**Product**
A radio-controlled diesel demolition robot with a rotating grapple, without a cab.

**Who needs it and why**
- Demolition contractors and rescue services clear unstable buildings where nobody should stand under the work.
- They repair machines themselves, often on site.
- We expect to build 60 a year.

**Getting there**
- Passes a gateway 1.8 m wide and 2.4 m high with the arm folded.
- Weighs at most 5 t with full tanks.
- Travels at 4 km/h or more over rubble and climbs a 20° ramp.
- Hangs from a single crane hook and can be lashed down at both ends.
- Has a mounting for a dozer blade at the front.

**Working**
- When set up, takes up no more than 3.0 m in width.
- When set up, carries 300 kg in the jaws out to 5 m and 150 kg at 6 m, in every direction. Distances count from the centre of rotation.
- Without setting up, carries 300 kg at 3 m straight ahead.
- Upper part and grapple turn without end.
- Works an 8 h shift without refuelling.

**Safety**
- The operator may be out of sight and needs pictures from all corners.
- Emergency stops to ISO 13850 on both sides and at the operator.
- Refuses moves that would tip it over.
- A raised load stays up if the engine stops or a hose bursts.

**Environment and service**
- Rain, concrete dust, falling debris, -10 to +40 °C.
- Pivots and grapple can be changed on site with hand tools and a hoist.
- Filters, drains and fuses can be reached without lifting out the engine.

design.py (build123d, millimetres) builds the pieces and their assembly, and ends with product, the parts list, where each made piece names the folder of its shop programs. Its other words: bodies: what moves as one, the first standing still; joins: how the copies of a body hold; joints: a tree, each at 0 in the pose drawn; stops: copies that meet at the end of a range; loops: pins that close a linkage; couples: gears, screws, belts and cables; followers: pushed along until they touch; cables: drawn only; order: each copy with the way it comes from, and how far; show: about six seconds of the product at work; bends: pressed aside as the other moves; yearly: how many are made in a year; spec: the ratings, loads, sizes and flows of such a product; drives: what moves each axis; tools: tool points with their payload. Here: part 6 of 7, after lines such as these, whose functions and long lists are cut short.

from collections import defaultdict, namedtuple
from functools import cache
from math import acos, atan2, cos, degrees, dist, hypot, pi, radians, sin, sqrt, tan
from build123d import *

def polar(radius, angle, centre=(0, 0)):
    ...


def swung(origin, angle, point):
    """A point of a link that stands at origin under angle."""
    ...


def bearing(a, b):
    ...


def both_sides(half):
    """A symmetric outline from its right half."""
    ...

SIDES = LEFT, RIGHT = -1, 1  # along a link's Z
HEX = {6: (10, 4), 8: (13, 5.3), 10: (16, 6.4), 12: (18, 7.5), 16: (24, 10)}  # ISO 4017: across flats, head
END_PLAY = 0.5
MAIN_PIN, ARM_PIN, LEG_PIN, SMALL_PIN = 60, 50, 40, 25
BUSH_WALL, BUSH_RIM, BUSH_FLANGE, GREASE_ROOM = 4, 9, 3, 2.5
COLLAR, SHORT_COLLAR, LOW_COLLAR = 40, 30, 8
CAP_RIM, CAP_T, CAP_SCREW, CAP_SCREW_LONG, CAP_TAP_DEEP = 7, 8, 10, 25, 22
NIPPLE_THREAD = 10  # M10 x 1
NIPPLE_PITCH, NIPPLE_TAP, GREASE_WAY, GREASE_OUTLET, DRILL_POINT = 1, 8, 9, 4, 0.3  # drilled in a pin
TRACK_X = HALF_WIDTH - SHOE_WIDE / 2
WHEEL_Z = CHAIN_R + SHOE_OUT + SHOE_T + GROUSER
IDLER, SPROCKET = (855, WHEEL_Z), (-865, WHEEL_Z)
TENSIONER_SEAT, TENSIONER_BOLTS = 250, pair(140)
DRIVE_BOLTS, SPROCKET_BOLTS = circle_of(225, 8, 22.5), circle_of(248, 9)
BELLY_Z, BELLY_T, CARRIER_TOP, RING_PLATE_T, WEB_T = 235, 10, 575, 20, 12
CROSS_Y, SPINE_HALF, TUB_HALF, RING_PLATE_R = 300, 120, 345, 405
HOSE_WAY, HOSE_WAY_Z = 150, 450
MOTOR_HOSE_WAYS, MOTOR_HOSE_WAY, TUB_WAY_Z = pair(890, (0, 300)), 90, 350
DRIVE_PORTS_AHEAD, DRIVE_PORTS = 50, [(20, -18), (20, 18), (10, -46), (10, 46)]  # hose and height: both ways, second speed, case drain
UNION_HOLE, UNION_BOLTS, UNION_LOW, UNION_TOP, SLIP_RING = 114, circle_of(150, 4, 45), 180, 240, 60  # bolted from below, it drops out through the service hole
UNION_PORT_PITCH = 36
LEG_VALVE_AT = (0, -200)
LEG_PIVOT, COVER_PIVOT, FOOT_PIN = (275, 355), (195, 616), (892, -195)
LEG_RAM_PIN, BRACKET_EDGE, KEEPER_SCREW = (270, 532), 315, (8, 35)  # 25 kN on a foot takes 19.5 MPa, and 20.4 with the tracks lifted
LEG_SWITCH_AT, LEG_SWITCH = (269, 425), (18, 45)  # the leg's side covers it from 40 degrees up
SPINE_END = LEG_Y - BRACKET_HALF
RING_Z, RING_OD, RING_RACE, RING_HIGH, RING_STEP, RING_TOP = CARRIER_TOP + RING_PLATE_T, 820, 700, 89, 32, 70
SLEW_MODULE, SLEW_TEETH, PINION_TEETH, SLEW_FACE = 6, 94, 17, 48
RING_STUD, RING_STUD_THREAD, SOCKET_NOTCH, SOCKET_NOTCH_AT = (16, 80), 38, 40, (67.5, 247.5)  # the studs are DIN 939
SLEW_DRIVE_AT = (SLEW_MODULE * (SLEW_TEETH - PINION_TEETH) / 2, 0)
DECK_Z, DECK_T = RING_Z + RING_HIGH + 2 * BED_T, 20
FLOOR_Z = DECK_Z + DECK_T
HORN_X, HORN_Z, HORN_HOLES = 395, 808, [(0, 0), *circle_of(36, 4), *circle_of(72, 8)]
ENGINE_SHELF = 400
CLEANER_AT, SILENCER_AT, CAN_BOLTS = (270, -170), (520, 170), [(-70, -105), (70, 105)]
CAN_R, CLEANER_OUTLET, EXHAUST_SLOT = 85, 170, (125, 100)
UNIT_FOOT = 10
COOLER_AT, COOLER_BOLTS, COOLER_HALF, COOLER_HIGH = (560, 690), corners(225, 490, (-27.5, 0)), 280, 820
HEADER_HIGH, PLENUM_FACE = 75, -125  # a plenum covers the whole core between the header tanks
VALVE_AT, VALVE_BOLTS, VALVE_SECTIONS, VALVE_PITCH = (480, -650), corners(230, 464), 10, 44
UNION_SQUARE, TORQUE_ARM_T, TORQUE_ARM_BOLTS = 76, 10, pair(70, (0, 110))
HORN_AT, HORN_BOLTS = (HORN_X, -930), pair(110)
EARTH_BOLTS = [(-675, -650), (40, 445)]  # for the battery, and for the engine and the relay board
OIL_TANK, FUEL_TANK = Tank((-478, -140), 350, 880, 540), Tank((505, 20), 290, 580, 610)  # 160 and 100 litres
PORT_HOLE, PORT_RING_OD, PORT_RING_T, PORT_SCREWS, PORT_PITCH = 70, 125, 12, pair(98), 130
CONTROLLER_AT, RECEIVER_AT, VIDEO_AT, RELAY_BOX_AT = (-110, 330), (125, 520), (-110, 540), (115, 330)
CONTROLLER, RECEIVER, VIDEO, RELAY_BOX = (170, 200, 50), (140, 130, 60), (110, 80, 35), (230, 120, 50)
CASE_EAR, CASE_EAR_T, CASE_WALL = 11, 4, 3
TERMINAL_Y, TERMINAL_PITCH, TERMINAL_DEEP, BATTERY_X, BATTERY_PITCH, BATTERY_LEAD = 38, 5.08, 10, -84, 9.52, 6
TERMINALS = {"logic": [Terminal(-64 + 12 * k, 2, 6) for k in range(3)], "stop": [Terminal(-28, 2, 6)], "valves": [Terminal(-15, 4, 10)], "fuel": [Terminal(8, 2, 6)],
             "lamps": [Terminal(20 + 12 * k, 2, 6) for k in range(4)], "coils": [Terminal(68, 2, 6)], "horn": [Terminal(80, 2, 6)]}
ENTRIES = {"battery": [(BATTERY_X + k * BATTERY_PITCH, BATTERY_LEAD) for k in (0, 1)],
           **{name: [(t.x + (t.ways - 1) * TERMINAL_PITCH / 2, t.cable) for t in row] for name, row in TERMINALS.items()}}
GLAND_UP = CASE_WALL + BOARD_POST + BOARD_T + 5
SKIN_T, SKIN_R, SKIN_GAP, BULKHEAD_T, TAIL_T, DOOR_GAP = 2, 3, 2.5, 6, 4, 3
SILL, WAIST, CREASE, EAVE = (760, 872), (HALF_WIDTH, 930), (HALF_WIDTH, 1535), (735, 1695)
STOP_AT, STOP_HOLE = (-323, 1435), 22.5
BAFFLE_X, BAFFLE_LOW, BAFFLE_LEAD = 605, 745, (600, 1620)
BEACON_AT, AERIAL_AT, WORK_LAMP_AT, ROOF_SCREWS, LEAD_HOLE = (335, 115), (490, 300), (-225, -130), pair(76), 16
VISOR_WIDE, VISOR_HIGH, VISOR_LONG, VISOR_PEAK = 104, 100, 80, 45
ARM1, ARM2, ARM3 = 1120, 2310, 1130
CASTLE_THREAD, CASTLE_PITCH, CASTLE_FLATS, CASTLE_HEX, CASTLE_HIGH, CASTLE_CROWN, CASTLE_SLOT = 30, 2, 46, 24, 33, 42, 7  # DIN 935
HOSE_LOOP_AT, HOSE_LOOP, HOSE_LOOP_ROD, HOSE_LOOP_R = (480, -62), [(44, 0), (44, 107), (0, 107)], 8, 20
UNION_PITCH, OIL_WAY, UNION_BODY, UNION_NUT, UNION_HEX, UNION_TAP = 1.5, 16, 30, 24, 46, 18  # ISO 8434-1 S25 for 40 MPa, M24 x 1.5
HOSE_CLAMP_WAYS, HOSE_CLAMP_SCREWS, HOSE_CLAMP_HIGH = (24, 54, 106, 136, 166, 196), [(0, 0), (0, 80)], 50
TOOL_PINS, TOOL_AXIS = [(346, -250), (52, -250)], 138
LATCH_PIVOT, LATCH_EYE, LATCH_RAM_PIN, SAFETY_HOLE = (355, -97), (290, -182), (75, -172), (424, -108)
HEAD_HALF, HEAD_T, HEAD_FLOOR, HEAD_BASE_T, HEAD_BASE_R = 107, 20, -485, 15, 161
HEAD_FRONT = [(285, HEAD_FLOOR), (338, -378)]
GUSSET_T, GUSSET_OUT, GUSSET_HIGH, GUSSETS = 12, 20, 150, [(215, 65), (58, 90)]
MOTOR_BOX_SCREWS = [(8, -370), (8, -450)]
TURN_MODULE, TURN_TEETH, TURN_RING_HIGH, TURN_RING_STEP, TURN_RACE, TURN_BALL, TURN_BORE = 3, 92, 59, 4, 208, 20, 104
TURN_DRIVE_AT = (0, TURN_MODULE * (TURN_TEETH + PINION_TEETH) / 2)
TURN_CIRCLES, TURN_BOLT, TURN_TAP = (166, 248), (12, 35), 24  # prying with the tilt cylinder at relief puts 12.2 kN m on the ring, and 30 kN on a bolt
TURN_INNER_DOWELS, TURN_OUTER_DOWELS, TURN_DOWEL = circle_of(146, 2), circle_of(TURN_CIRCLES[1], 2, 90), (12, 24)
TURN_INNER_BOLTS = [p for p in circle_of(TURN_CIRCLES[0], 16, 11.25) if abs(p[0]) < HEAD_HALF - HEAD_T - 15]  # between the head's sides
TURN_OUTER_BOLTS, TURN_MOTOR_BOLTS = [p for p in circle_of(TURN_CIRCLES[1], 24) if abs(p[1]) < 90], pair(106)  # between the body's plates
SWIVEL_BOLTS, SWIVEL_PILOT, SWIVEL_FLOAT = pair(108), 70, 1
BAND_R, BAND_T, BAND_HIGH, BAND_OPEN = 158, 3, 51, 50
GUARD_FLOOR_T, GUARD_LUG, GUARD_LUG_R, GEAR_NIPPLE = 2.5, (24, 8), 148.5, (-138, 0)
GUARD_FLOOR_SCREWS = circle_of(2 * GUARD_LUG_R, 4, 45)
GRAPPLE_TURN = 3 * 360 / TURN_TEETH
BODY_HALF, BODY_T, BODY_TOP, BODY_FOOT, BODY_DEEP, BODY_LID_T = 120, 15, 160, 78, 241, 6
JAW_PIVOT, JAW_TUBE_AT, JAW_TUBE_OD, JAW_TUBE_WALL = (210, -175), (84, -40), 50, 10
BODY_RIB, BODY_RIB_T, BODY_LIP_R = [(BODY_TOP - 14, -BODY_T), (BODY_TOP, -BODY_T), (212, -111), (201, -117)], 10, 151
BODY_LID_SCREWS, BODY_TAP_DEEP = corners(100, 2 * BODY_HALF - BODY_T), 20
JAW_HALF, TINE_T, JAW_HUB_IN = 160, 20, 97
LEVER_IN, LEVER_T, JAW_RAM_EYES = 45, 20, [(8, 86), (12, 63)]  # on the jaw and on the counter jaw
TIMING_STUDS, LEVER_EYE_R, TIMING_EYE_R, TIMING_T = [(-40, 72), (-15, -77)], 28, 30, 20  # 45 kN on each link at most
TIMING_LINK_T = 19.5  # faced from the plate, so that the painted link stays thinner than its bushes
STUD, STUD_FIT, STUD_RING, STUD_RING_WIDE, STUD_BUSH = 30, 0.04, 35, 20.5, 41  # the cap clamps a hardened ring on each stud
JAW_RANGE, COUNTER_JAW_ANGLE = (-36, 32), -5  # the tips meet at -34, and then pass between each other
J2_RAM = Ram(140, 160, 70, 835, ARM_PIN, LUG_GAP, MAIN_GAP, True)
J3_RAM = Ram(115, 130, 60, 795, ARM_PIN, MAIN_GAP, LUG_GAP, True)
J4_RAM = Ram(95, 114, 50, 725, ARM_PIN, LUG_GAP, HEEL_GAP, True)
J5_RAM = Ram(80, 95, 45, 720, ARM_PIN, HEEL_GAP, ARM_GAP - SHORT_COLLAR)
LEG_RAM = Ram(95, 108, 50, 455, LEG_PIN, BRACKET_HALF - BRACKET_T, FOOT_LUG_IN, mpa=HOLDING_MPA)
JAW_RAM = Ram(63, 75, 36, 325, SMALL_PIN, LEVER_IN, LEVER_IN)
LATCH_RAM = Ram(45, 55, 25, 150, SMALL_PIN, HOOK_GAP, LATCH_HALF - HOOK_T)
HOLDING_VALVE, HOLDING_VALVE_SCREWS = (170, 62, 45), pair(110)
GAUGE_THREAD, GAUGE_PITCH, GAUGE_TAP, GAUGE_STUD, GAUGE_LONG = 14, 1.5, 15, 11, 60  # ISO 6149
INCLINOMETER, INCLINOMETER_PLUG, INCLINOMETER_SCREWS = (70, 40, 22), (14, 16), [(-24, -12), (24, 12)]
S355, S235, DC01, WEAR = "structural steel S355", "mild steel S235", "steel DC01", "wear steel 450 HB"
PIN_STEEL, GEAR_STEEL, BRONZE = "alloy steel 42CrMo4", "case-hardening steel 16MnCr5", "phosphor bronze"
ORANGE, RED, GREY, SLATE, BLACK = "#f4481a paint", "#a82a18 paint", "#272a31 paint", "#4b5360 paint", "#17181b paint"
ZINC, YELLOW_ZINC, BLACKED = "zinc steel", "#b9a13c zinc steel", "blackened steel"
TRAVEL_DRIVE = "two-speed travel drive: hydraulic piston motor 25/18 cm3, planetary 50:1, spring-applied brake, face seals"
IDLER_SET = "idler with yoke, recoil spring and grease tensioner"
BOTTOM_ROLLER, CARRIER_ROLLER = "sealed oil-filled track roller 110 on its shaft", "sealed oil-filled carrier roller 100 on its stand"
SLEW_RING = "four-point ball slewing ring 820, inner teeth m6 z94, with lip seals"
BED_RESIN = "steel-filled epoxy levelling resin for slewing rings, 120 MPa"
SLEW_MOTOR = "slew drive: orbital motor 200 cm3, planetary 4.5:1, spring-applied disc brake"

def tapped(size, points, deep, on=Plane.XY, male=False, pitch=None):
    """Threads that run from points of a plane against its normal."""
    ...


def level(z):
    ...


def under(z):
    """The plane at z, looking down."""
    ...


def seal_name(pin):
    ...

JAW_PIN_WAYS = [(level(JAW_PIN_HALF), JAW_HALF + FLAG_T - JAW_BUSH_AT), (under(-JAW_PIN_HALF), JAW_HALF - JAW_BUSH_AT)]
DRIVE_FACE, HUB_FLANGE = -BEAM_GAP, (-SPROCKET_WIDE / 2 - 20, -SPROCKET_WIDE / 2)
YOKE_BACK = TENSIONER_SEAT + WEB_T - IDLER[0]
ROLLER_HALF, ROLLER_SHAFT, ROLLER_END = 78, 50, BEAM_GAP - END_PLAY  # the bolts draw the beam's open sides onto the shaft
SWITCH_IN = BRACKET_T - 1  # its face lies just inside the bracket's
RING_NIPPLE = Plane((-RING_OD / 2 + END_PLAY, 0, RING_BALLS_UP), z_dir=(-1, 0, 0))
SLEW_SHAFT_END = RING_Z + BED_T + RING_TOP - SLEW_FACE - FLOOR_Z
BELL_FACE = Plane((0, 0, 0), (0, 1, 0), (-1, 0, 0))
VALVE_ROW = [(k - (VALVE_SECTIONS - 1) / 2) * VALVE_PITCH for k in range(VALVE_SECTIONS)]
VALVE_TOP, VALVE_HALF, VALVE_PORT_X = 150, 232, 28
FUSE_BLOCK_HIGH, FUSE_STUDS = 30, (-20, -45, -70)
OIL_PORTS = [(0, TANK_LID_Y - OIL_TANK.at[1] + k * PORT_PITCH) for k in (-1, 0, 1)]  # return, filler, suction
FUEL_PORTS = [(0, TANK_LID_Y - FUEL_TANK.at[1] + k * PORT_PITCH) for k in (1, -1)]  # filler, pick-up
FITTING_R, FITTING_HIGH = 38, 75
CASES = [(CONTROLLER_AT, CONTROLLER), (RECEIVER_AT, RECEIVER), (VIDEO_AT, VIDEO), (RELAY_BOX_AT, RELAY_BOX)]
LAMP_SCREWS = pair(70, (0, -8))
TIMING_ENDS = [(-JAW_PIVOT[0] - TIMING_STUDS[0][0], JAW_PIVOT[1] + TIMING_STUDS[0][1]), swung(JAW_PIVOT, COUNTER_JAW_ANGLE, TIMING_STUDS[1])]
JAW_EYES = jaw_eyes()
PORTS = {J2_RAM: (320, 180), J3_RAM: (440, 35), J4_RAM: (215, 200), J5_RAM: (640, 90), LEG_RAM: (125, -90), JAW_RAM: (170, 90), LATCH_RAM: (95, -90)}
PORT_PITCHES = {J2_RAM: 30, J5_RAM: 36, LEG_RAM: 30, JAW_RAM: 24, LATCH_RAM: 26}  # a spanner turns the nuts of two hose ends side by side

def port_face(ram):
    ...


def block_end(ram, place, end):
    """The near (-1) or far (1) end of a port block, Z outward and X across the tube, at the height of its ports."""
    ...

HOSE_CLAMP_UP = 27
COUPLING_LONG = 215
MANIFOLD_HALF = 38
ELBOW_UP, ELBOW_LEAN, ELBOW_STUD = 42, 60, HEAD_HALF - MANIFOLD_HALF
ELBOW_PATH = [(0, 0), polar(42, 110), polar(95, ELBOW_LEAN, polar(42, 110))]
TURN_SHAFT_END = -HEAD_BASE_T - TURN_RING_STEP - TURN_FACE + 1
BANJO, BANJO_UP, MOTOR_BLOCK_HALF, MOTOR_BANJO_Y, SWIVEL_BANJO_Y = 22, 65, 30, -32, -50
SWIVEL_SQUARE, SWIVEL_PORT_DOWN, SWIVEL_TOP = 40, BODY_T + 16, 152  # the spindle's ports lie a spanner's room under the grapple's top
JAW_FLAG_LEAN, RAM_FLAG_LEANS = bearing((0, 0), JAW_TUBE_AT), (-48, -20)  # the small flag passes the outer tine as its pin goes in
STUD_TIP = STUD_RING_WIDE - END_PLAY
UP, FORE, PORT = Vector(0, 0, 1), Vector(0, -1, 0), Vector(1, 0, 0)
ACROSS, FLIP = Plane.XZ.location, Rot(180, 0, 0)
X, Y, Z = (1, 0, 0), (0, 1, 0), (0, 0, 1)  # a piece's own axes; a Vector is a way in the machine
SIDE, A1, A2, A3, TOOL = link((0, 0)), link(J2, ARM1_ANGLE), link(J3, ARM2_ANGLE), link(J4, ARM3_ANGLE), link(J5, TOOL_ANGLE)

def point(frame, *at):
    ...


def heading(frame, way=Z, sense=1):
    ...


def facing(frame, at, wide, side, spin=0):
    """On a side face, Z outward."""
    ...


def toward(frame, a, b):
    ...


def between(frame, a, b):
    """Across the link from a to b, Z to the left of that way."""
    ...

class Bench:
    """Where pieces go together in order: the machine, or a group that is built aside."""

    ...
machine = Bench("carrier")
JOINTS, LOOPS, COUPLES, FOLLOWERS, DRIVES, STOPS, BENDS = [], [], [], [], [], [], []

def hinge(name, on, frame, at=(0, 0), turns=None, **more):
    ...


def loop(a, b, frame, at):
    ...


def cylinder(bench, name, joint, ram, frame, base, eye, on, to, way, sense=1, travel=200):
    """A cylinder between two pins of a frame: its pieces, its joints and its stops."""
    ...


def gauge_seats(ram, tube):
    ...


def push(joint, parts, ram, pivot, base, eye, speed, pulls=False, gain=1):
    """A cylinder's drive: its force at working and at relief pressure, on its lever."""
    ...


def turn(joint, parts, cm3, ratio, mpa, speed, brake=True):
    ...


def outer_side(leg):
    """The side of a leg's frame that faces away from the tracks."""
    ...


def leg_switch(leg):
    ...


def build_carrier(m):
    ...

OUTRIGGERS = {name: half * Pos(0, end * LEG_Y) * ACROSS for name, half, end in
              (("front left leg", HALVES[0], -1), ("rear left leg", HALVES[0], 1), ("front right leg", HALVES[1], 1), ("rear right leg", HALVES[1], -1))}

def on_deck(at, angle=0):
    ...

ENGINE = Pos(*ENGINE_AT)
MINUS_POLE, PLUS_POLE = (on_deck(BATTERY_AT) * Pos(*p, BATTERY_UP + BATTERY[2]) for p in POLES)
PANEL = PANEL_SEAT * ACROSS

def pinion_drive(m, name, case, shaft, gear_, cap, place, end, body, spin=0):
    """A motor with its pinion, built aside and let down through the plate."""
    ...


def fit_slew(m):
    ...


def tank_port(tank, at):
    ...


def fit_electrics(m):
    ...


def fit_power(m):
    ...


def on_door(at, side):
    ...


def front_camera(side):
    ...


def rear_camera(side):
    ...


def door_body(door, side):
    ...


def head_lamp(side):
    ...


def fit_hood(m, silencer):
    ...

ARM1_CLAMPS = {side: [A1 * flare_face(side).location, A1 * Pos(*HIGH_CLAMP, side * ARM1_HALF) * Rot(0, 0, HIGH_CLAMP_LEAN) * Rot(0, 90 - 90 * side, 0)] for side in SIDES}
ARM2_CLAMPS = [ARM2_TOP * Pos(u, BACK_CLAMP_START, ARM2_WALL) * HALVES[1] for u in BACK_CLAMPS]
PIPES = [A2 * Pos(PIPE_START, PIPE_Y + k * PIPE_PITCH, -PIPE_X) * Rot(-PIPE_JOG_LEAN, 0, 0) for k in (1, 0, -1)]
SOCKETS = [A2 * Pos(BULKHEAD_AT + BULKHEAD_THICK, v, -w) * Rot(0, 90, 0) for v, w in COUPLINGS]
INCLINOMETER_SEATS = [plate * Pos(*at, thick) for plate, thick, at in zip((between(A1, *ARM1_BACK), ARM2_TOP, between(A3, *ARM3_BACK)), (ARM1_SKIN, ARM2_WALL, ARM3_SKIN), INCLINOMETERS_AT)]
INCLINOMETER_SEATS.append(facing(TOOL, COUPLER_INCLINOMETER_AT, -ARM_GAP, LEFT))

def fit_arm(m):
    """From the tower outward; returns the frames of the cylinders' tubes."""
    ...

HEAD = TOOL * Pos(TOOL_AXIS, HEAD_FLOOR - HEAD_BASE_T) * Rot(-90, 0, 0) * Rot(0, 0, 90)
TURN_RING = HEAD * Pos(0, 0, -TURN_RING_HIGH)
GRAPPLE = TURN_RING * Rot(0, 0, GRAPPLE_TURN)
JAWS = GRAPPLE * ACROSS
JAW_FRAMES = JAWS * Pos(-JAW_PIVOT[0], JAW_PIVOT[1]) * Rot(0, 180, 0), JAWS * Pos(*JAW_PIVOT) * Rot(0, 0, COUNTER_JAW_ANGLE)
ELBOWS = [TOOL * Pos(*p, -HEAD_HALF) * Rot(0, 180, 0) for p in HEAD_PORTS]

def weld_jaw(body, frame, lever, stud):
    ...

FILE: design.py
def build_jaws():
    j, up = Bench("jaw"), Vector(heading(JAWS, Y)) * 300
    j.take(weld_jaw("jaw", JAW_FRAMES[0], "Jaw lever", TIMING_STUDS[0]), "three-tine jaw")
    hinge("jaw", "rotator", JAW_FRAMES[0], turns=JAW_RANGE)
    hinge("counter jaw", "rotator", JAW_FRAMES[1])
    parts, tube = cylinder(j, "Jaw", "jaw", JAW_RAM, JAWS, *JAW_EYES, "jaw", "counter jaw", Y)
    j.take(weld_jaw("counter jaw", JAW_FRAMES[1], "Counter jaw lever", TIMING_STUDS[1]), "two-tine jaw", heading(JAWS, X), 300)
    for body, frame, eye, lean in zip(("jaw", "counter jaw"), JAW_FRAMES, JAW_RAM_EYES, RAM_FLAG_LEANS):
        j.flagged_pin("Jaw ram pin", "Small flag", SMALL_PIN, facing(frame, eye, LEVER_IN + LEVER_T, RIGHT, lean), LEVER_IN + LEVER_T, body, then=[up])
    for side in SIDES:
        body = "timing link A" if side == LEFT else "timing link B"
        for jaw, end in zip(("jaw", "counter jaw"), TIMING_ENDS):
            j.put("Timing ring", facing(JAWS, end, LEVER_IN + LEVER_T, side), travel=STUD_TIP + 1, body=jaw, then=[up])
        tie, outer = Bench(body), LEVER_IN + LEVER_T + (STUD_RING_WIDE + TIMING_T) / 2
        bar = tie.plate("Timing link", toward(JAWS, *TIMING_ENDS), outer - (TIMING_T - TIMING_LINK_T) / 2, TIMING_LINK_T, side)
        for end in TIMING_ENDS:
            tie.plate("Timing bush", JAWS * Pos(*end), outer, TIMING_T, side, travel=25, press=[bar])
        j.take(tie, body, heading(JAWS, Z, side), STUD_RING_WIDE + 1, [up])
        for jaw, end in zip(("jaw", "counter jaw"), TIMING_ENDS):
            j.cap("Pin cap", facing(JAWS, end, LEVER_IN + LEVER_T + STUD_RING_WIDE, side), jaw)
        hinge(body, "jaw", JAWS, TIMING_ENDS[0])
        loop(body, "counter jaw", JAWS, TIMING_ENDS[1])
    push("jaw", parts, JAW_RAM, (-JAW_PIVOT[0], JAW_PIVOT[1]), *reversed(JAW_EYES), 25)
    return j, tube


def weld_grapple_body():
    b = Bench("rotator")
    top = b.put("Body top", GRAPPLE * Pos(0, 0, -BODY_T))
    walls = b.plates("Body plate", JAWS, BODY_HALF, BODY_T, [top])
    for frame, behind in ((JAWS, walls), (JAWS * Rot(0, 180, 0), walls[::-1])):
        b.plates("Body rib", frame, BODY_HALF + BODY_RIB_T, BODY_RIB_T, lambda k: [behind[k], top])
    reach = (JAW_HALF - TINE_T - BUSH_FLANGE - END_PLAY - JAW_HUB_IN) / 2
    for side, wall in zip(SIDES, walls):
        for at in both_sides([JAW_PIVOT]):
            hub_ = b.hub("Jaw hub", facing(JAWS, at, JAW_HUB_IN + reach, side), wall)
            b.bushes("Leg bush", hub_, reach + BUSH_FLANGE + END_PLAY, [RIGHT])
            b.put("Jaw wiper", facing(JAWS, at, JAW_HUB_IN, side), Z, -1, 10, press=hub_[:1])
    b.dowels(*TURN_DOWEL, GRAPPLE * Pos(0, 0, -BODY_T), TURN_OUTER_DOWELS, top)
    return b


def build_grapple():
    g, floor = Bench("tilt"), HEAD * Pos(0, 0, HEAD_BASE_T)
    base = g.put("Head base", HEAD)
    sides = [g.plate(f"Head side {word}", TOOL, HEAD_HALF, HEAD_T, side, weld=[base]) for word, side in zip(("left", "right"), SIDES)]
    front = g.put("Head front", between(TOOL, *HEAD_FRONT), X, weld=sides)
    for side, wall in zip(SIDES, sides):
        for x, lean in GUSSETS:
            foot = TOOL * Pos(x, HEAD_FLOOR + GUSSET_T / 2 * cos(radians(lean)), side * HEAD_HALF)
            g.put("Head gusset", foot * Rot(0, 0, lean) * Rot(side * 90, 0, 0) * Pos(0, 0, -GUSSET_T / 2), Y, weld=[wall, base])
    for at in TOOL_PINS:
        g.bosses("Head boss", TOOL, at, HEAD_HALF, sides)
    for place in ELBOWS:
        g.put("Port boss", place, travel=60, weld=sides[:1])
    rim = HEAD * Pos(0, 0, -BAND_HIGH)
    band = g.put("Ring guard", rim * Rot(0, 0, 90 + BAND_OPEN / 2), Z, -1, weld=[base])
    g.put("Pinion guard", rim * Pos(0, 0, BAND_HIGH / 2), Z, -1, weld=[base])
    for p in GUARD_FLOOR_SCREWS:
        g.put("Guard lug", rim * Rot(0, 0, bearing((0, 0), p)), Z, -1, weld=[band])
    g.put("Grease nipple", floor * Pos(*GEAR_NIPPLE), travel=10)
    g.put("Tool plate", between(TOOL, *HEAD_FRONT) * Pos(dist(*HEAD_FRONT) / 2 + 8, 0) * FLIP, glue=[front])
    g.dowels(*TURN_DOWEL, floor * FLIP, TURN_INNER_DOWELS, base, -1)
    _, ring = g.unit([("Rotator ring inner", TURN_RING, None), ("Rotator ring outer", GRAPPLE, "rotator")], Z, -1)
    g.screws("Bolt", *TURN_BOLT, floor, TURN_INNER_BOLTS)
    hinge("rotator", "tilt", HEAD)
    motor = floor * Pos(*TURN_DRIVE_AT)
    parts, teeth = pinion_drive(g, "rotator", "Rotator motor", "Rotator shaft", "Rotator pinion", "Small cap", motor, TURN_SHAFT_END, "tilt", 90)
    g.screws("Bolt", 10, 25, motor * Pos(0, 0, UNIT_FOOT), TURN_MOTOR_BOLTS)
    g.put("Guard floor", rim * Pos(0, 0, -GUARD_FLOOR_T), Z, -1)
    g.screws("Button screw", 6, 10, rim * Pos(0, 0, -GUARD_FLOOR_T) * FLIP, GUARD_FLOOR_SCREWS)
    COUPLES.append({"follows": "rotator pinion", "drive": "rotator", "ratio": -TURN_TEETH / PINION_TEETH, "between": [teeth, ring]})
    turn("rotator", parts, 100, TURN_TEETH / PINION_TEETH, (14, 17.5), 72, brake=False)
    g.unit([("Swivel body", floor, None), ("Swivel spindle", floor * Rot(0, 0, GRAPPLE_TURN), "rotator")], travel=400)
    g.screws("Cap screw", 8, 25, floor * Pos(0, 0, UNIT_FOOT), SWIVEL_BOLTS)
    g.put("Motor box", TOOL, X, -1)
    for side in SIDES:
        g.screws("Bolt", 6, 30, facing(TOOL, (0, 0), HEAD_HALF, side), [(x, side * y) for x, y in MOTOR_BOX_SCREWS])
    for place in ELBOWS:
        g.put("Hose elbow", place, travel=ELBOW_STUD + 60)
    down = heading(GRAPPLE, Z, -1)
    g.take(weld_grapple_body(), "grapple body", down)
    g.screws("Cap screw", *TURN_BOLT, GRAPPLE * Pos(0, 0, -BODY_T) * FLIP, TURN_OUTER_BOLTS, "rotator")
    jaws, tube = build_jaws()
    g.take(jaws, "jaws", heading(JAWS, X), 10, [Vector(down) * 600])  # up a little to one side, where the timing links' bolts pass the hubs
    for body, frame, side in zip(("jaw", "counter jaw"), JAW_FRAMES, SIDES):
        g.flagged_pin("Jaw pin", "Pin flag", LEG_PIN, facing(frame, (0, 0), JAW_HALF, side, JAW_FLAG_LEAN), JAW_HALF, body, JAW_PIN_WAYS)
    lid = GRAPPLE * Pos(0, 0, -BODY_DEEP) * FLIP
    g.put("Body lid", lid, body="rotator")
    g.screws("Bolt", 8, 20, lid * Pos(0, 0, BODY_LID_T), BODY_LID_SCREWS, "rotator")
    return g, tube


def build_machine(m):
    build_carrier(m)
    fit_slew(m)
    fit_electrics(m)
    silencer = fit_power(m)
    tubes = fit_arm(m)
    fit_hood(m, silencer)
    grapple, jaw_tube = build_grapple()
    m.take(grapple, "grapple", heading(TOOL, Y, -1))
    for at in TOOL_PINS:
        m.bolted_pin("Tool pin", LEG_PIN, TOOL, at, HEAD_HALF + SHORT_COLLAR, body="tilt")
    return *tubes, jaw_tube


BOOM_TUBE, ELBOW_TUBE, WRIST_TUBE, TILT_TUBE, JAW_TUBE = build_machine(machine)


# ================================================================ hoses and wiring
CABLES, WORLD = [], Pos()
RUBBER, SLEEVED, BRAIDED = "black rubber", "#b92a1e plastic", "#2b2b2e rubber"
ELBOW_SLACK = 35
WRIST_BOW = 205  # the tilt cylinder's hoses stand off each side of the wrist, long enough for the folded arm


def via(body, frame, *points):
    return [(body, Vector(point(frame, *p)), None) for p in points]


def deck(*points):
    return via("slew", WORLD, *points)


def port(body, frame, at, way, sense=1):
    """A point that the line passes in a given direction."""
    return [(body, Vector(point(frame, *at)), heading(frame, way, sense))]


def line(d, finish, *runs):
    stations = [station for run in runs for station in run]
    legs = [(b[1] - a[1]).normalized() for a, b in zip(stations, stations[1:])]
    ways = [(before + after).normalized() for before, after in zip(legs[:1] + legs, legs + legs[-1:])]
    CABLES.append({"d": d, "finish": finish, "through": [[body, [round(c, 1) for c in at], [round(c, 3) for c in fixed or way]] for (body, at, fixed), way in zip(stations, ways)]})


def work_port(section_, k, rise=120):
    """Port A or B of a valve section, and the bend toward the middle above it."""
    x, y = VALVE_AT[0] + (2 * k - 1) * VALVE_PORT_X, VALVE_AT[1] - VALVE_ROW[section_]
    top = FLOOR_Z + VALVE_TOP
    return port("slew", WORLD, (x, y, top), Z) + deck((VALVE_AT[0] - 125, y, top + rise + 50 * k))


def clamped(body, clamp, way, along):
    at = (0, HOSE_CLAMP_WAYS[way], HOSE_CLAMP_UP)
    return port(body, clamp, at, X, 1 if Vector(heading(clamp, X)).dot(Vector(heading(along, X))) > 0 else -1)


def up_arm_1(side, way, high=True):
    """From the loop beside the tower, which pays out 300 as the arm leans forward, through the clamps on the first arm."""
    y, x = HOSE_CLAMP_WAYS[way], -side * (275 - 22 * way)
    across = deck((170, -450, 1000 + 20 * way), (-130, -470, 990 + 20 * way)) if side == RIGHT else []
    loop_ = deck((x, -630, 900), (x, -760, 745), (x, -910 + 0.15 * y, 830), (-side * 250, -915 + 0.4 * y, 1040))
    run = across + loop_ + via("boom", A1, (290, 95 + 0.8 * y, side * 240)) + clamped("boom", ARM1_CLAMPS[side][0], way, A1)
    return run + via("boom", A1, (715, 112 + 0.85 * y, side * 165)) + clamped("boom", ARM1_CLAMPS[side][1], way, A1) if high else run


def over_elbow(side, radius, wide):
    """A bow round the elbow's boss, long enough for the folded arm."""
    bow = radius + ELBOW_SLACK
    return via("boom", A1, (*polar(min(bow, 150), 125, (ARM1, 0)), side * wide)) + via("elbow", A2, (*polar(bow, 135), side * wide), (*polar(bow - 20, 70), side * wide))


def along_arm_2(way):
    return [station for clamp in ARM2_CLAMPS for station in clamped("elbow", clamp, way, A2)]


def valve_port(body, ram, tube, k):
    """A banjo on a cylinder's holding valve, and the hose's run along the valve."""
    return [port(body, tube * port_face(ram).location, (x, 36 * k - 18, HOLDING_VALVE[2] + 10), X)[0] for x in (-55, 30 * k - 15)]


def block_port(body, ram, tube, side, end=-1):
    """Into one of the two ports in an end of a cylinder's port block."""
    across = side * PORT_PITCHES[ram] / 2 * sin(radians(PORTS[ram][1]))
    return port(body, tube * block_end(ram, PORTS[ram], end).location, (across, 0, 0), Z, -1)


def tool_hoses():
    """Valve, pipes, couplings and the two loops down to the grapple's head; the third pipe returns to the tank."""
    feeds = work_port(0, 1), work_port(0, 0, 150), port("slew", WORLD, (VALVE_AT[0] - 55, VALVE_AT[1] + 168, FLOOR_Z + 115), X, -1) + deck((300, -505, 900))
    for feed, pipe, way, radius in zip(feeds, PIPES, (2, 1, 0), (128, 110, 96)):
        line(24, RUBBER, feed, up_arm_1(LEFT, way), over_elbow(LEFT, radius, 155), port("elbow", pipe, (-UNION_BODY, 0, 0), X))
    loops = ([(188, -3373, 2660), (186, -3524, 2641)], [(184, -3661, 2573), (182, -3760, 2427), (180, -3858, 2269), (180, -3983, 2099), (186, -4149, 1936)], [(190, -4306, 1780)]), \
            ([(188, -3348, 2590), (192, -3446, 2532)], [(190, -3525, 2435), (183, -3578, 2256), (181, -3612, 2077), (179, -3696, 1946), (177, -3882, 1852), (182, -4149, 1797)], [(188, -4362, 1753)])
    for socket, elbow, runs in zip(SOCKETS, reversed(ELBOWS), loops):
        line(22, RUBBER, port("elbow", socket, (0, 0, COUPLING_LONG), Z), *(via(body, WORLD, *run) for body, run in zip(("elbow", "wrist", "tilt"), runs)),
             port("tilt", elbow, (*ELBOW_PATH[-1], ELBOW_UP), (*polar(1, ELBOW_LEAN), 0), -1))
    floor = HEAD * Pos(0, 0, HEAD_BASE_T)
    for side in SIDES:
        line(12, BRAIDED, port("tilt", floor, (side * (MANIFOLD_HALF + BANJO / 2), SWIVEL_BANJO_Y + BANJO / 2, BANJO_UP), Y),
             port("tilt", floor, (side * (MOTOR_BLOCK_HALF + BANJO / 2), TURN_DRIVE_AT[1] + MOTOR_BANJO_Y - BANJO / 2, BANJO_UP), Y))
        line(10, BRAIDED, port("rotator", JAWS, (0, -SWIVEL_PORT_DOWN, side * SWIVEL_SQUARE / 2), Z, side), via("rotator", JAWS, (25, -42, side * 68)), via("jaw barrel", JAW_TUBE, (272, -8, side * 62), (270, -48, side * 34)),
             block_port("jaw barrel", JAW_RAM, JAW_TUBE, side, 1))


def cylinder_hoses():
    for k, side in enumerate(SIDES):
        line(20, RUBBER, work_port(2, k), deck((175, -620 - 30 * k, 1075 + 25 * k)), valve_port("boom barrel", J2_RAM, BOOM_TUBE, k))
        line(20, RUBBER, work_port(3, k), up_arm_1(RIGHT, k, high=False), via("boom", A1, (620 + 10 * k, 75 + 30 * k, 200 + 22 * k), (720 + 25 * k, -5, 215 + 22 * k)), via("elbow barrel", ELBOW_TUBE, (170, -70 - 20 * k, 185 + 22 * k)),
             valve_port("elbow barrel", J3_RAM, ELBOW_TUBE, k))
        under_pipes = port("elbow", A2, (520, -102 - 21 * k, -124), X)
        line(20, RUBBER, work_port(1, k), up_arm_1(LEFT, 3 + k), over_elbow(LEFT, 115 + 25 * k, 188), via("elbow", A2, (190, 45 + 25 * k, -182), (330, -100 - 10 * k, -175)), under_pipes)
        line(20, SLEEVED, under_pipes, via("elbow", A2, (1056, -100, -124 - 21 * k), (1240, -92 - 12 * k, -138 - 21 * k)), valve_port("wrist barrel", J4_RAM, WRIST_TUBE, k))
        line(20, RUBBER, work_port(4, k), up_arm_1(RIGHT, 2 + k), over_elbow(RIGHT, 122 + 20 * k, 155), via("elbow", A2, (230, 130, 70 + 25 * k)), along_arm_2(2 + k)[:1])
        line(20, SLEEVED, along_arm_2(2 + k), via("elbow", A2, (2080, 122, side * 95), (2230, 130, side * WRIST_BOW)), via("wrist", A3, (20, 145, side * WRIST_BOW), (150, 165, side * 170), (330, 180, side * 100)),
             block_port("tilt barrel", J5_RAM, TILT_TUBE, side))
        line(12, RUBBER, work_port(5, k), up_arm_1(RIGHT, 4 + k), over_elbow(RIGHT, 135 + 14 * k, 185), via("elbow", A2, (230, 130, 120 + 15 * k)), along_arm_2(4 + k)[:1])
        line(12, SLEEVED, along_arm_2(4 + k), via("elbow", A2, (2050, 132, 10 + 14 * k), (2200, 85 - 14 * k, -160)),
             via("wrist", A3, (55, 5 - 14 * k, -175), (250, 5 - 14 * k, -125), (HOSE_LOOP_AT[0], -28 - 14 * k, -114), (600, -90 - 14 * k, -108), (730, -160 - 14 * k, -94), (890, -195 - 14 * k, -82)),
             via("tilt", TOOL, (-110, -50 - 14 * k, -48), (-10, -105 - 10 * k, -28)),
             block_port("latch barrel", LATCH_RAM, toward(TOOL, LATCH_RAM_PIN, LATCH_EYE), side))


def valve_end(x, z):
    """A port in the valve bank's rear face."""
    return port("slew", WORLD, (VALVE_AT[0] + x, VALVE_AT[1] + VALVE_HALF, FLOOR_Z + z), Y)


def drain_port(tank, side, y):
    """Beside the suction port on a tank's strainer."""
    seat = tank_port(tank, (OIL_PORTS if tank is OIL_TANK else FUEL_PORTS)[-1])
    return port("slew", seat, (side * FITTING_R, y, PORT_RING_T + FITTING_HIGH - 20), X, -side)


def slew_hoses():
    """From the valve bank to the slew drive, and over the deck's left beam down to the rotary union."""
    half, top, drive = UNION_SQUARE / 2, RING_Z + UNION_TOP, on_deck(SLEW_DRIVE_AT)
    for k in (0, 1):
        line(20, RUBBER, work_port(6, k), deck((190, -600, 1120 + 30 * k)), port("slew", drive, (-72, -30, 290 + 35 * k), Y))
        line(16, RUBBER, work_port(9, k), deck((255 - 20 * k, -790, 1060 + 50 * k), (235 - 20 * k, -520, 1090 + 20 * k), (110 - 20 * k, -330, 1010), (36 * k - 18, -170, 868)),
             port("slew", WORLD, (UNION_PORT_PITCH * (k - 0.5), -half, top - 20), Y))  # outriggers
        for n in (0, 1):
            line(20, RUBBER, work_port(7 + n, k), deck((215 - 24 * n, -700, 900 + 50 * k), (190 - 24 * n, -520, 915 + 40 * k), (80 - 24 * n, -385, 945 + 24 * k), (20 - 36 * n, -220, 795 + 36 * k)),
                 port("slew", WORLD, (UNION_PORT_PITCH * (0.5 - n), -half, top - 20 - UNION_PORT_PITCH * (2 - k)), Y))
    line(10, RUBBER, valve_end(-10, 105), deck((370, -315, 920), (200, -170, 970), (70, -70, 930)), port("slew", WORLD, (29, -29, top), Z, -1))  # second speed
    line(10, RUBBER, port("slew", WORLD, (-29, 29, top), Z), deck((-90, 40, 930), (-250, 105, 1180), (-330, 160, 1320)), drain_port(OIL_TANK, 1, 0))
    line(10, RUBBER, port("slew", drive, (0, 0, 360), Z), deck((120, 10, 1230), (-280, 120, 1335)), drain_port(OIL_TANK, 1, -14))


def carrier_hoses():
    """From the union's body to the travel motors, the outrigger valve and the legs."""
    body = UNION_HOLE / 2 - 1
    for side, (x, z) in zip(SIDES, MOTOR_HOSE_WAYS):
        for (d, inlet), (across, up, high) in zip(DRIVE_PORTS, ((0, -18, 435), (0, 18, 471), (-26, 0, 503), (26, 0, 528))):
            line(d, RUBBER, port("carrier", WORLD, (side * body, 0, high), X, side), port("carrier", WORLD, (side * (TUB_HALF - 15), -across, TUB_WAY_Z + up), X, side),
                 via("carrier", WORLD, (x + side * (across - 12), 110 - across / 2, z + up + 15)), port("carrier", WORLD, (x + side * across, CROSS_Y, z + up), Y),
                 port("carrier", WORLD, (side * (TRACK_X + DRIVE_FACE - 44), -SPROCKET[0] - DRIVE_PORTS_AHEAD, WHEEL_Z + inlet), Y))
    for k in (0, 1):
        line(16, RUBBER, port("carrier", WORLD, (40 * k - 20, 4 - body, 530), Y, -1), port("carrier", WORLD, (40 * k - 20, LEG_VALVE_AT[1] + 35, 530), Y, -1))
        for name, frame in OUTRIGGERS.items():
            side, end = (1 if "left" in name else -1), (-1 if "front" in name else 1)
            x, tube = side * (14 + 18 * k), toward(frame, LEG_RAM_PIN, swung(LEG_PIVOT, 0, FOOT_PIN))
            start = port("carrier", WORLD, (side * (72 + 18 * k) if end > 0 else x, LEG_VALVE_AT[1] + end * 35, 512), Y, end) + (via("carrier", WORLD, (side * (105 + 18 * k), 0, 550)) if end > 0 else [])
            line(14, RUBBER, start, port("carrier", WORLD, (x, end * CROSS_Y, HOSE_WAY_Z + 50), Y, end),
                 via("carrier", WORLD, (x, end * (SPINE_END - 130), HOSE_WAY_Z), (x, end * (SPINE_END + 10), HOSE_WAY_Z + 20)),
                 via("carrier", frame, (85 + 10 * k, 545, 30 * k - 15)), via(f"{name} barrel", tube, (-65, 42, 30 * k - 15)), block_port(f"{name} barrel", LEG_RAM, tube, SIDES[k]))

def engine_hoses():
    pump, top, cooler = ENGINE * BELL_FACE.location, PORT_RING_T + FITTING_HIGH - 30, on_deck(COOLER_AT)
    suction, filter_, fuel = tank_port(OIL_TANK, OIL_PORTS[2]), tank_port(OIL_TANK, OIL_PORTS[0]), tank_port(FUEL_TANK, FUEL_PORTS[1])
    low, high = UNIT_FOOT + HEADER_HIGH / 2, COOLER_HIGH - HEADER_HIGH / 2
    # a moulded suction hose of 38 bore, as the pump's SAE 1 1/2 inlet
    line(50, RUBBER, port("slew", suction, (0, FITTING_R, top), Y), port("slew", WORLD, (-474, 420, 1170), (0, *polar(1, -75))), port("slew", pump, (-60, -5, 170), X))
    for d, outlet, up, inlet in ((26, (-60, -50, 100), 0, 45), (10, (-35, -105, 130), 35, 78), (10, (-45, 0, 270), 50, 95)):  # pressure, load signal, pilot oil
        line(d, RUBBER, port("slew", pump, outlet, X, -1), deck((-330, 400, 900 + up), (-262, 250, 830 + up), (-235, -20, 850 + up), (-90, -130, 898 + up), (130, -150, 898 + up), (270, -350, 790 + up)),
             port("slew", WORLD, (VALVE_AT[0] - 55, VALVE_AT[1] + VALVE_HALF - 8, FLOOR_Z + inlet), X))
    line(16, RUBBER, port("slew", pump, (0, -85, 75), Y, -1), deck((-400, 600, 1250), (-580, 370, 1340), (-605, 225, 1340)), drain_port(OIL_TANK, -1, 0))
    line(26, RUBBER, valve_end(40, 45), deck((510, -305, 880), (380, -335, 1070), (310, -170, 1130), (325, 270, 1090), (385, 410, 900), (405, 480, 795)), port("slew", cooler, (-55, -190, low), X))
    line(26, RUBBER, port("slew", cooler, (-55, -255, high), X, -1), deck((330, 330, 1500), (150, 240, 1520), (-150, 40, 1450), (-330, -80, 1345)), port("slew", filter_, (FITTING_R, 0, top), X, -1))
    line(10, RUBBER, port("slew", fuel, (-FITTING_R, 0, top - 10), X, -1), deck((340, -20, 1385), (305, 280, 1300), (190, 400, 1100)), port("slew", ENGINE, (470, -203, 60), Y))
    line(8, RUBBER, port("slew", ENGINE, (380, -215, 170), Y, -1), deck((150, 390, 1215), (300, 280, 1345), (335, -20, 1405)), drain_port(FUEL_TANK, -1, 0))
    # coolant and air go through moulded hoses
    line(36, RUBBER, port("slew", ENGINE, (610, -60, 325), X), deck((370, 600, 1375), (405, 575, 1465)), port("slew", cooler, (-55, -120, high), X))
    line(36, RUBBER, port("slew", ENGINE, (655, 125, -55), X), deck((395, 818, 900), (415, 822, 790)), port("slew", cooler, (-55, 135, low), X))
    line(50, "black plastic", port("slew", ENGINE, (CLEANER_AT[0] + CLEANER_OUTLET, CLEANER_AT[1], ENGINE_SHELF + UNIT_FOOT + CAN_R), X), port("slew", ENGINE, (575, CLEANER_AT[1] * 0.8, 345), Z, -1))


def gland(terminal, k=0):
    """From a terminal block of the relay board through the box's cable entry, and forward clear of the panel."""
    x, y = RELAY_BOX_AT[0] + ENTRIES[terminal][k][0], RELAY_BOX_AT[1]
    straight = [port("slew", PANEL, (x, y - down, GLAND_UP), Y, -1)[0] for down in (TERMINAL_Y + TERMINAL_DEEP / 2, RELAY_BOX[1] / 2 + 2 * CASE_EAR)]
    return straight + via("slew", PANEL, (x - 15, 185, 80))


def plug(case, k=0, row=0):
    at, size = CASES[case]
    return port("slew", PANEL, (at[0] + 10 * k, at[1] + 7 * row, size[2] + 18), Z)


def back(run):
    return [(body, at, way and tuple(-c for c in way)) for body, at, way in reversed(run)]


def earth(k, way):
    return port("slew", on_deck(EARTH_BOLTS[k]), (0, 0, HEX[10][1]), way, -1)


def power_wiring():
    starter, alternator, board = (port("slew", PLUS_POLE, (x, 0, FUSE_BLOCK_HIGH), Z) for x in FUSE_STUDS)
    along_tank = lambda up: deck((-390, -690, 1010 + up), (-280, -590, 950 + up), (-285, 0, 930 + up))
    line(14, SLEEVED, starter, along_tank(0), deck((-285, 380, 830), (-330, 520, 770), (-330, 880, 790)), port("slew", ENGINE, (150, 222, 50), Y, -1))
    line(9, SLEEVED, alternator, along_tank(20), deck((-275, 220, 970), (-200, 370, 1030), (120, 420, 1200)), port("slew", ENGINE, (500, -190, 170), X))
    line(BATTERY_LEAD, SLEEVED, board, along_tank(35)[:2], deck((-200, -100, 990), (-40, 80, 960)), back(gland("battery")))
    line(14, RUBBER, port("slew", MINUS_POLE, (0, 0, 18), Z), deck((-640, -690, 1000), (-672, -630, 900)), earth(0, Z))
    line(14, RUBBER, port("slew", ENGINE, (340, -135, -60), Y, -1), deck((40, 465, 870)), earth(1, Z))
    line(BATTERY_LEAD, RUBBER, gland("battery", 1), deck((35, 100, 900), (40, 160, 790), (40, 370, 790)), earth(1, Z))
    for k, (at, _) in enumerate(CASES[:3]):
        line(6, RUBBER, gland("logic", k), via("slew", PANEL, (10, 250, 125), (at[0] / 2, at[1] - 30, 125)), back(plug(k, -2, -1)))


def control_wiring():
    controller, receiver, video = range(3)
    line(6, RUBBER, plug(receiver, -1), via("slew", PANEL, (20, 430, 150)), back(plug(controller, -2, 1)))  # CAN
    for k, terminal in enumerate(("valves", "coils")):
        line(TERMINALS[terminal][0].cable, RUBBER, gland(terminal), via("slew", PANEL, (10, 215, 145 + 8 * k), (-70, 290, 135 + 8 * k)), back(plug(controller, k - 1, -1)))
    line(14, RUBBER, plug(controller, 0, 1), deck((-60, -100, 1060), (170, -330, 1000), (260, -440, 840)), port("slew", WORLD, (VALVE_AT[0] - 135, VALVE_AT[1] + VALVE_ROW[-1], FLOOR_Z + 85), X))
    line(8, RUBBER, plug(controller, -1, 1), deck((-200, 110, 1160), (-275, 220, 1140), (-200, 400, 1130)), port("slew", ENGINE, (260, -215, 160), Y))
    line(8, RUBBER, plug(controller, 1, 1), deck((-60, 50, 1020)), port("slew", WORLD, (0, 0, RING_Z + UNION_TOP + SLIP_RING), Z, -1))
    line(8, RUBBER, port("carrier", WORLD, (0, 0, RING_Z - UNION_LOW), Z, -1), via("carrier", WORLD, (10, -100, 350)), port("carrier", WORLD, (25, LEG_VALVE_AT[1], CARRIER_TOP - 135), Z))
    for name, frame in OUTRIGGERS.items():
        side, end, outer = (1 if "left" in name else -1), (-1 if "front" in name else 1), outer_side(name)
        line(5, RUBBER, port("carrier", leg_switch(name), (0, 0, LEG_SWITCH[1] - SWITCH_IN), Z), via("carrier", frame, (230, 432, outer * 5), (110, 440, -outer * 5)),
             via("carrier", WORLD, (side * 45, end * (SPINE_END + 10), HOSE_WAY_Z - 20), (side * 45, end * (SPINE_END - 130), HOSE_WAY_Z - 25)),
             port("carrier", WORLD, (side * 45, end * CROSS_Y, HOSE_WAY_Z - 20), Y, -end), via("carrier", WORLD, (side * 85, 0, 425)) if end > 0 else [],
             port("carrier", WORLD, (side * 75, LEG_VALVE_AT[1] + end * 19, CARRIER_TOP - 120), Y, -end))
    for tank, ports, k in ((OIL_TANK, OIL_PORTS, 0), (FUEL_TANK, FUEL_PORTS, 1)):  # level senders
        head = tank_port(tank, ports[-1]) * Pos(0, 0, PORT_RING_T + FITTING_HIGH)
        line(5, RUBBER, plug(controller, k + 1, -1), deck((0.3 * tank.at[0], 30, 1330)), via("slew", head, (-0.25 * tank.at[0], -15, 70)), port("slew", head, (0, 0, 0), Z, -1))
    line(8, RUBBER, plug(controller, 2, 1), deck((-20, -100, 1100), (220, -480, 1010)), up_arm_1(LEFT, 5), over_elbow(LEFT, 143, 150), via("elbow", A2, (230, 130, -95)), along_arm_2(0),
         via("elbow", A2, (2050, 105, -20), (2200, 90, 150)), via("wrist", A3, (60, 0, 175), (300, -30, 115), (620, -100, 108), (890, -170, 80)),
         via("tilt", TOOL, (-110, -60, 45), (-70, -220, 40), (0, -300, 30), (110, -318, 30), (205, -320, 15)), port("tilt", HEAD, (0, -104, HEAD_BASE_T + 98), Z, -1))
    line(6, RUBBER, gland("fuel"), deck((-100, 90, 960), (-268, 170, 1010), (-240, 330, 1060), (-50, 400, 1100)), port("slew", ENGINE, (280, -215, 100), Y))
    line(6, RUBBER, gland("horn"), deck((160, -100, 860), (200, -400, 760), (270, -800, 790), (350, -895, 828)), port("slew", on_deck(HORN_AT), (0, 17, HORN_Z - FLOOR_Z + 20), X))

    def rise(side):
        return deck((-side * 60, 70, 1100), (-side * 250, -60, 1400), (-side * 420, -300, 1450))

    def to_button(side, k):
        """With a hanging loop, so that the door opens."""
        return deck((-side * 560, -215 - 8 * k, 1450), (-side * 580, -300 - 8 * k, 1365), (-side * 640, -345 - 8 * k, 1385)) + port(door_body("Front", side), on_door(STOP_AT, side), (0, 8 * k - 4, -50), Z)

    def through_roof(x, y):
        return deck((x, y - 20, EAVE[1] - 90)) + port("slew", WORLD, (x, y, EAVE[1]), Z)

    line(6, RUBBER, plug(receiver), deck((330, -120, 1430)), to_button(LEFT, 0))
    line(6, RUBBER, back(to_button(LEFT, 1)), deck((330, -130, 1450), (-330, -130, 1450)), to_button(RIGHT, 1))
    line(6, RUBBER, gland("stop"), rise(RIGHT)[:2], to_button(RIGHT, 0))
    line(6, RUBBER, gland("lamps", 3), deck((140, 90, 1100), (150, 90, 1450)), through_roof(*BEACON_AT))
    line(6, RUBBER, gland("lamps", 1), deck((40, 60, 1100), (-120, -60, 1450)), through_roof(*WORK_LAMP_AT))
    for case in (receiver, video):
        line(5, RUBBER, plug(case, 2), deck((CASES[case][0][0] + 60, 100, 1450), (300, 200, 1570)), through_roof(*AERIAL_AT))
    for k, side in enumerate(SIDES):
        out = -side
        line(6, RUBBER, gland("lamps", 2 - 2 * k), rise(side), deck((out * 480, -680, 1380)), port("slew", head_lamp(side), (0, LAMP_SCREWS[0][1], SKIN_T), Z))
        lead = lambda place: port("slew", place, (0, VISOR_LONG, -10), Z) + port("slew", place, (0, VISOR_LONG, 15), Z) + port("slew", place, (0, 35, 62), Y, -1)
        line(5, RUBBER, plug(video, k, -1), rise(side)[1:], deck((out * 590, -720, 1440)), lead(front_camera(side)))
        past_baffle = port("slew", WORLD, (out * BAFFLE_X, *BAFFLE_LEAD), X, out)
        line(5, RUBBER, plug(video, k, 1), deck((out * 200, 110, 1490), (out * 430, 330, 1560), (out * 540, 570, 1615)), past_baffle, deck((out * 648, 690, 1620)), lead(rear_camera(side)))


def beside(run, shift):
    return [(body, at + shift, way) for body, at, way in run]


def sensor_wiring():
    """Pressures of the first arm and of the feet, and the bus from one arm's inclinometer to the next and to the coupler's."""
    controller, bodies = 0, ("boom", "elbow", "wrist", "tilt")
    gauge = lambda body, seat: port(body, seat, (0, 0, GAUGE_LONG), Z, -1)
    bus = lambda arm, end: port(bodies[arm], INCLINOMETER_SEATS[arm], (end * (INCLINOMETER[0] / 2 + INCLINOMETER_PLUG[1]), 0, INCLINOMETER[2] / 2), X)
    for k, seat in enumerate(gauge_seats(J2_RAM, BOOM_TUBE)):
        x = point(seat, 0, 0)[0]
        line(5, RUBBER, plug(controller, k - 1), deck((x - 40, -100, 1120), (x, -480, 980), (x, -620, 990)), via("boom barrel", seat, (0, 0, GAUGE_LONG + 90)), gauge("boom barrel", seat))
    for name, frame in OUTRIGGERS.items():
        side, end, barrel = (1 if "left" in name else -1), (-1 if "front" in name else 1), f"{name} barrel"
        tube = toward(frame, LEG_RAM_PIN, swung(LEG_PIVOT, 0, FOOT_PIN))
        line(5, RUBBER, port("carrier", WORLD, (side * 25, LEG_VALVE_AT[1] + end * 19, CARRIER_TOP - 120), Y, end), via("carrier", WORLD, (side * 70, -70, 418), (side * 70, 70, 418)) if end > 0 else [],
             port("carrier", WORLD, (side * 52, end * CROSS_Y, HOSE_WAY_Z + 20), Y, end), via("carrier", WORLD, (side * 52, end * (SPINE_END - 130), HOSE_WAY_Z), (side * 50, end * (SPINE_END + 10), HOSE_WAY_Z + 10)),
             via("carrier", frame, (100, 540, 38)), via(barrel, tube, (-65, 42, 38), (110, 70, 40), (235, 66, 44), (268, 68, 20)), gauge(barrel, gauge_seats(LEG_RAM, tube)[0]))
    climb, clamps = beside(up_arm_1(LEFT, 5), 7.5 * PORT), along_arm_2(1)
    line(5, RUBBER, plug(controller, 1), deck((-12, -100, 1110), (228, -480, 1018)), climb[:-2], via("boom", A1, (500, 190, -165)), bus(0, -1))
    line(5, RUBBER, bus(0, 1), via("boom", A1, (790, 235, -128), (880, 245, -165)), climb[-1:], beside(over_elbow(LEFT, 143, 150), 7.5 * PORT), via("elbow", A2, (230, 135, -70)), clamps[:1], bus(1, -1))
    line(5, RUBBER, bus(1, 1), clamps[1:], via("elbow", A2, (2080, 110, -31), (2230, 135, -31)), via("wrist", A3, (20, 135, -31)), bus(2, -1))
    line(5, RUBBER, bus(2, 1), via("wrist", A3, (400, 98, 10), (470, 100, 75), (520, 88, 108), (560, 20, 112), (650, -60, 112), (890, -148, 96)),
         via("tilt", TOOL, (-30, -98, 56), (60, -76, 56), (92, -50, 72)), bus(3, -1))


tool_hoses()
cylinder_hoses()
slew_hoses()
carrier_hoses()
engine_hoses()
power_wiring()
control_wiring()
sensor_wiring()


# ================================================================ parts list
def made(folder, material, finish):
    return {"folder": folder, "material": material, "finish": finish}


def bought(name, finish, grams=None, threads=None, material=None):
    return {key: value for key, value in dict(bought=name, finish=finish, grams=grams, threads=threads, material=material).items() if value}


PIECES = {
    "Grease nipple": bought("grease nipple DIN 71412 M10x1", ZINC, 9, tapped(NIPPLE_THREAD, [(0, 0)], 7, male=True, pitch=1)),
    "Main hub": made("main_hub", S355, ORANGE),
    "Tower hub": made("main_hub", S355, GREY),
    "Arm hub": made("arm_hub", S355, ORANGE),
    "Link hub": made("arm_hub", S355, SLATE),
    "Leg hub": made("leg_hub", S355, GREY),
    "Jaw hub": made("jaw_hub", S355, SLATE),
    "Main bush": made("main_bush", BRONZE, "bronze"),
    "Arm bush": made("arm_bush", BRONZE, "bronze"),
    "Leg bush": made("leg_bush", BRONZE, "bronze"),
    "Main seal": bought(seal_name(MAIN_PIN), "black rubber", 5, material="rubber NBR"),
    "Arm seal": bought(seal_name(ARM_PIN), "black rubber", 4, material="rubber NBR"),
    "Leg seal": bought(seal_name(LEG_PIN), "black rubber", 4, material="rubber NBR"),
    "Jaw wiper": bought("wiper ring 40x48x4, NBR on a steel case", "black rubber", 8, material="rubber NBR"),
    "Fork boss": made("fork_boss", S355, ORANGE),
    "Elbow boss": made("elbow_boss", S355, ORANGE),
    "Arm 1 boss": made("arm_1_boss", S355, ORANGE),
    "Heel boss": made("heel_boss", S355, ORANGE),
    "Lug boss": made("lug_boss", S355, ORANGE),
    "Ear boss": made("lug_boss", S355, SLATE),
    "Tower boss": made("lug_boss", S355, GREY),
    "Rocker ring": made("rocker_ring", S355, SLATE),
    "Head boss": made("head_boss", S355, SLATE),
    "Leg ring": made("leg_ring", S355, GREY),
    "Leg boss": made("leg_boss", S355, GREY),
    "Fork pin": made("fork_pin", PIN_STEEL, ORANGE),
    "Elbow pin": made("elbow_pin", PIN_STEEL, ORANGE),
    "Long pin": made("long_pin", PIN_STEEL, ORANGE),
    "Lug pin": made("lug_pin", PIN_STEEL, ORANGE),
    "Heel pin": made("heel_pin", PIN_STEEL, ORANGE),
    "Wrist pin": made("wrist_pin", PIN_STEEL, BLACKED),
    "Tool pin": made("tool_pin", PIN_STEEL, YELLOW_ZINC),
    "Latch eye pin": made("latch_eye_pin", PIN_STEEL, BLACKED),
    "Leg pin": made("leg_pin", PIN_STEEL, BLACKED),
    "Leg ram pin": made("leg_ram_pin", PIN_STEEL, BLACKED),
    "Guard pin": made("guard_pin", PIN_STEEL, BLACKED),
    "Link pin": made("link_pin", PIN_STEEL, SLATE),
    "Latch pin": made("latch_pin", PIN_STEEL, SLATE),
    "Latch collar": made("latch_collar", S355, SLATE),
    "Latch ram pin": made("latch_ram_pin", PIN_STEEL, BLACKED),
    "Jaw pin": made("jaw_pin", PIN_STEEL, SLATE),
    "Jaw ram pin": made("jaw_ram_pin", PIN_STEEL, SLATE),
    "Pin flag": made("pin_flag", S355, SLATE),
    "Small flag": made("small_flag", S355, SLATE),
    "Large cap": made("large_cap", S355, SLATE),
    "Castle nut": bought("castle nut DIN 935 M30x2", SLATE, 260, tapped(CASTLE_THREAD, [(0, 0)], CASTLE_HEX, level(CASTLE_HEX), pitch=CASTLE_PITCH)),
    "Spring pin": bought("spring pin ISO 8752 6x45", BLACKED, 6, material="spring steel"),
    "Pin cap": made("pin_cap", S355, GREY),
    "Small cap": made("small_cap", S355, SLATE),
    "Slew pinion": made("slew_pinion", GEAR_STEEL, BLACKED),
    "Rotator pinion": made("rotator_pinion", GEAR_STEEL, BLACKED),
    "Belly plate": made("belly_plate", S355, GREY),
    "Service lid": made("service_lid", S235, GREY),
    "Cross web": made("cross_web", S355, GREY),
    "Tub side": made("tub_side", S355, GREY),
    "Wing plate": made("wing_plate", S355, GREY),
    "Spine web": made("spine_web", S355, GREY),
    "Spine floor": made("spine_floor", S355, GREY),
    "Front spine floor": made("front_spine_floor", S355, GREY),
    "Spine lid": made("spine_lid", S235, GREY),
    "Ring plate": made("ring_plate", S355, GREY),
    "Beam outer side": made("beam_outer_side", S355, GREY),
    "Tensioner cover": made("tensioner_cover", S235, GREY),
    "Beam inner side": made("beam_inner_side", S355, GREY),
    "Housing top": made("housing_top", S355, GREY),
    "Housing floor": made("housing_floor", S355, GREY),
    "Housing wall": made("housing_wall", S355, GREY),
    "Drive cover": made("drive_cover", S235, GREY),
    "Beam lid": made("beam_lid", S355, GREY),
    "Tensioner seat": made("tensioner_seat", S355, GREY),
    "Idler guide": made("idler_guide", S355, GREY),
    "Track chain": bought("steel track chain, 36 links of 135 pitch with 300 triple-grouser shoes", "#2b2a2a paint", 185000),
    "Sprocket": bought("track sprocket, 21 teeth for 135 pitch", "blackened steel", 17000),
    "Travel motor": bought(TRAVEL_DRIVE, GREY, 21000, tapped(12, DRIVE_BOLTS, 20, under(DRIVE_FACE))),
    "Travel hub": bought(TRAVEL_DRIVE, GREY, 29000, tapped(12, SPROCKET_BOLTS, 20, level(HUB_FLANGE[1]))),
    "Idler yoke": bought(IDLER_SET, GREY, 24000, tapped(12, [(0, x) for x, _ in TENSIONER_BOLTS], 20, Plane((YOKE_BACK, 0, 0), (0, 1, 0), (-1, 0, 0)))),
    "Idler wheel": bought(IDLER_SET, "blackened steel", 38000),
    "Bottom roller": bought(BOTTOM_ROLLER, "blackened steel", 7000),
    "Roller shaft": bought(BOTTOM_ROLLER, "blackened steel", 2500, tapped(16, [(0, 0)], 30, level(ROLLER_END)) + tapped(16, [(0, 0)], 30, under(-ROLLER_END))),
    "Top roller": bought(CARRIER_ROLLER, GREY, 4500),
    "Top roller stand": bought(CARRIER_ROLLER, GREY, 2500),
    "Outer bracket": made("outer_bracket", S355, GREY),
    "Inner bracket": made("inner_bracket", S355, GREY),
    "Leg switch": bought("inductive proximity switch M18x1, 12 mm, 12 V, opening contact, IP67, with lock nut", "chrome", 70, tapped(LEG_SWITCH[0], [(0, 0)], SWITCH_IN, male=True, pitch=1)),
    "Lashing lug": made("lashing_lug", S355, GREY),
    "Bracket tie": made("bracket_tie", S355, GREY),
    "Bracket sill": made("bracket_sill", S355, GREY),
    "Bracket shelf": made("bracket_shelf", S355, GREY),
    "Blade lug": made("blade_lug", S355, GREY),
    "Ram lug": made("ram_lug", S355, GREY),
    "Ram lug face": made("ram_lug_face", S355, GREY),
    "Leg side": made("leg_side", S355, GREY),
    "Leg guide side": made("leg_guide_side", S355, GREY),
    "Leg back": made("leg_back", S235, GREY),
    "Leg belly": made("leg_belly", S355, GREY),
    "Sole": made("sole", S235, GREY),
    "Foot lug": made("foot_lug", S355, GREY),
    "Cover back": made("cover_back", S235, GREY),
    "Cover cheek": made("cover_cheek", S235, GREY),
    "Cover guide cheek": made("cover_guide_cheek", S235, GREY),
    "Cover sleeve": made("cover_sleeve", S355, ZINC),
    "Outrigger valve": bought("outrigger selector block, four 6/2 solenoid valves 12 V 1.5 A on one pair of work lines, with junction box", "blackened steel", 16000),
    "Slew ring inner": bought(SLEW_RING, "steel", 42000),
    "Slew ring outer": bought(SLEW_RING, "#4a4845 paint", 60000, tapped(NIPPLE_THREAD, [(0, 0)], NIPPLE_TAP + 2, RING_NIPPLE, pitch=NIPPLE_PITCH)),
    "Lower ring bed": bought(BED_RESIN + ", for the carrier", "grey plastic", 600),
    "Upper ring bed": bought(BED_RESIN + ", for the deck", "grey plastic", 750),
    "Ring stud": bought("stud DIN 939 M16x80, 10.9", ZINC, 155, tapped(RING_STUD[0], [(0, 0)], DECK_T, level(DECK_T), male=True) + tapped(RING_STUD[0], [(0, 0)], RING_STUD_THREAD, under(-RING_STUD[1]), male=True)),
    "Diamond dowel 20x40": bought("diamond locating pin 20 m6 x 40, hardened", "steel", 75, material="bearing steel 100Cr6"),
    "Ring cover": made("ring_cover", S235, GREY),
    "Slew drive": bought(SLEW_MOTOR, "blackened steel", 38000),
    "Slew shaft": bought(SLEW_MOTOR, "steel", 3000, tapped(CAP_SCREW, [(0, 0)], CAP_TAP_DEEP, under(SLEW_SHAFT_END))),
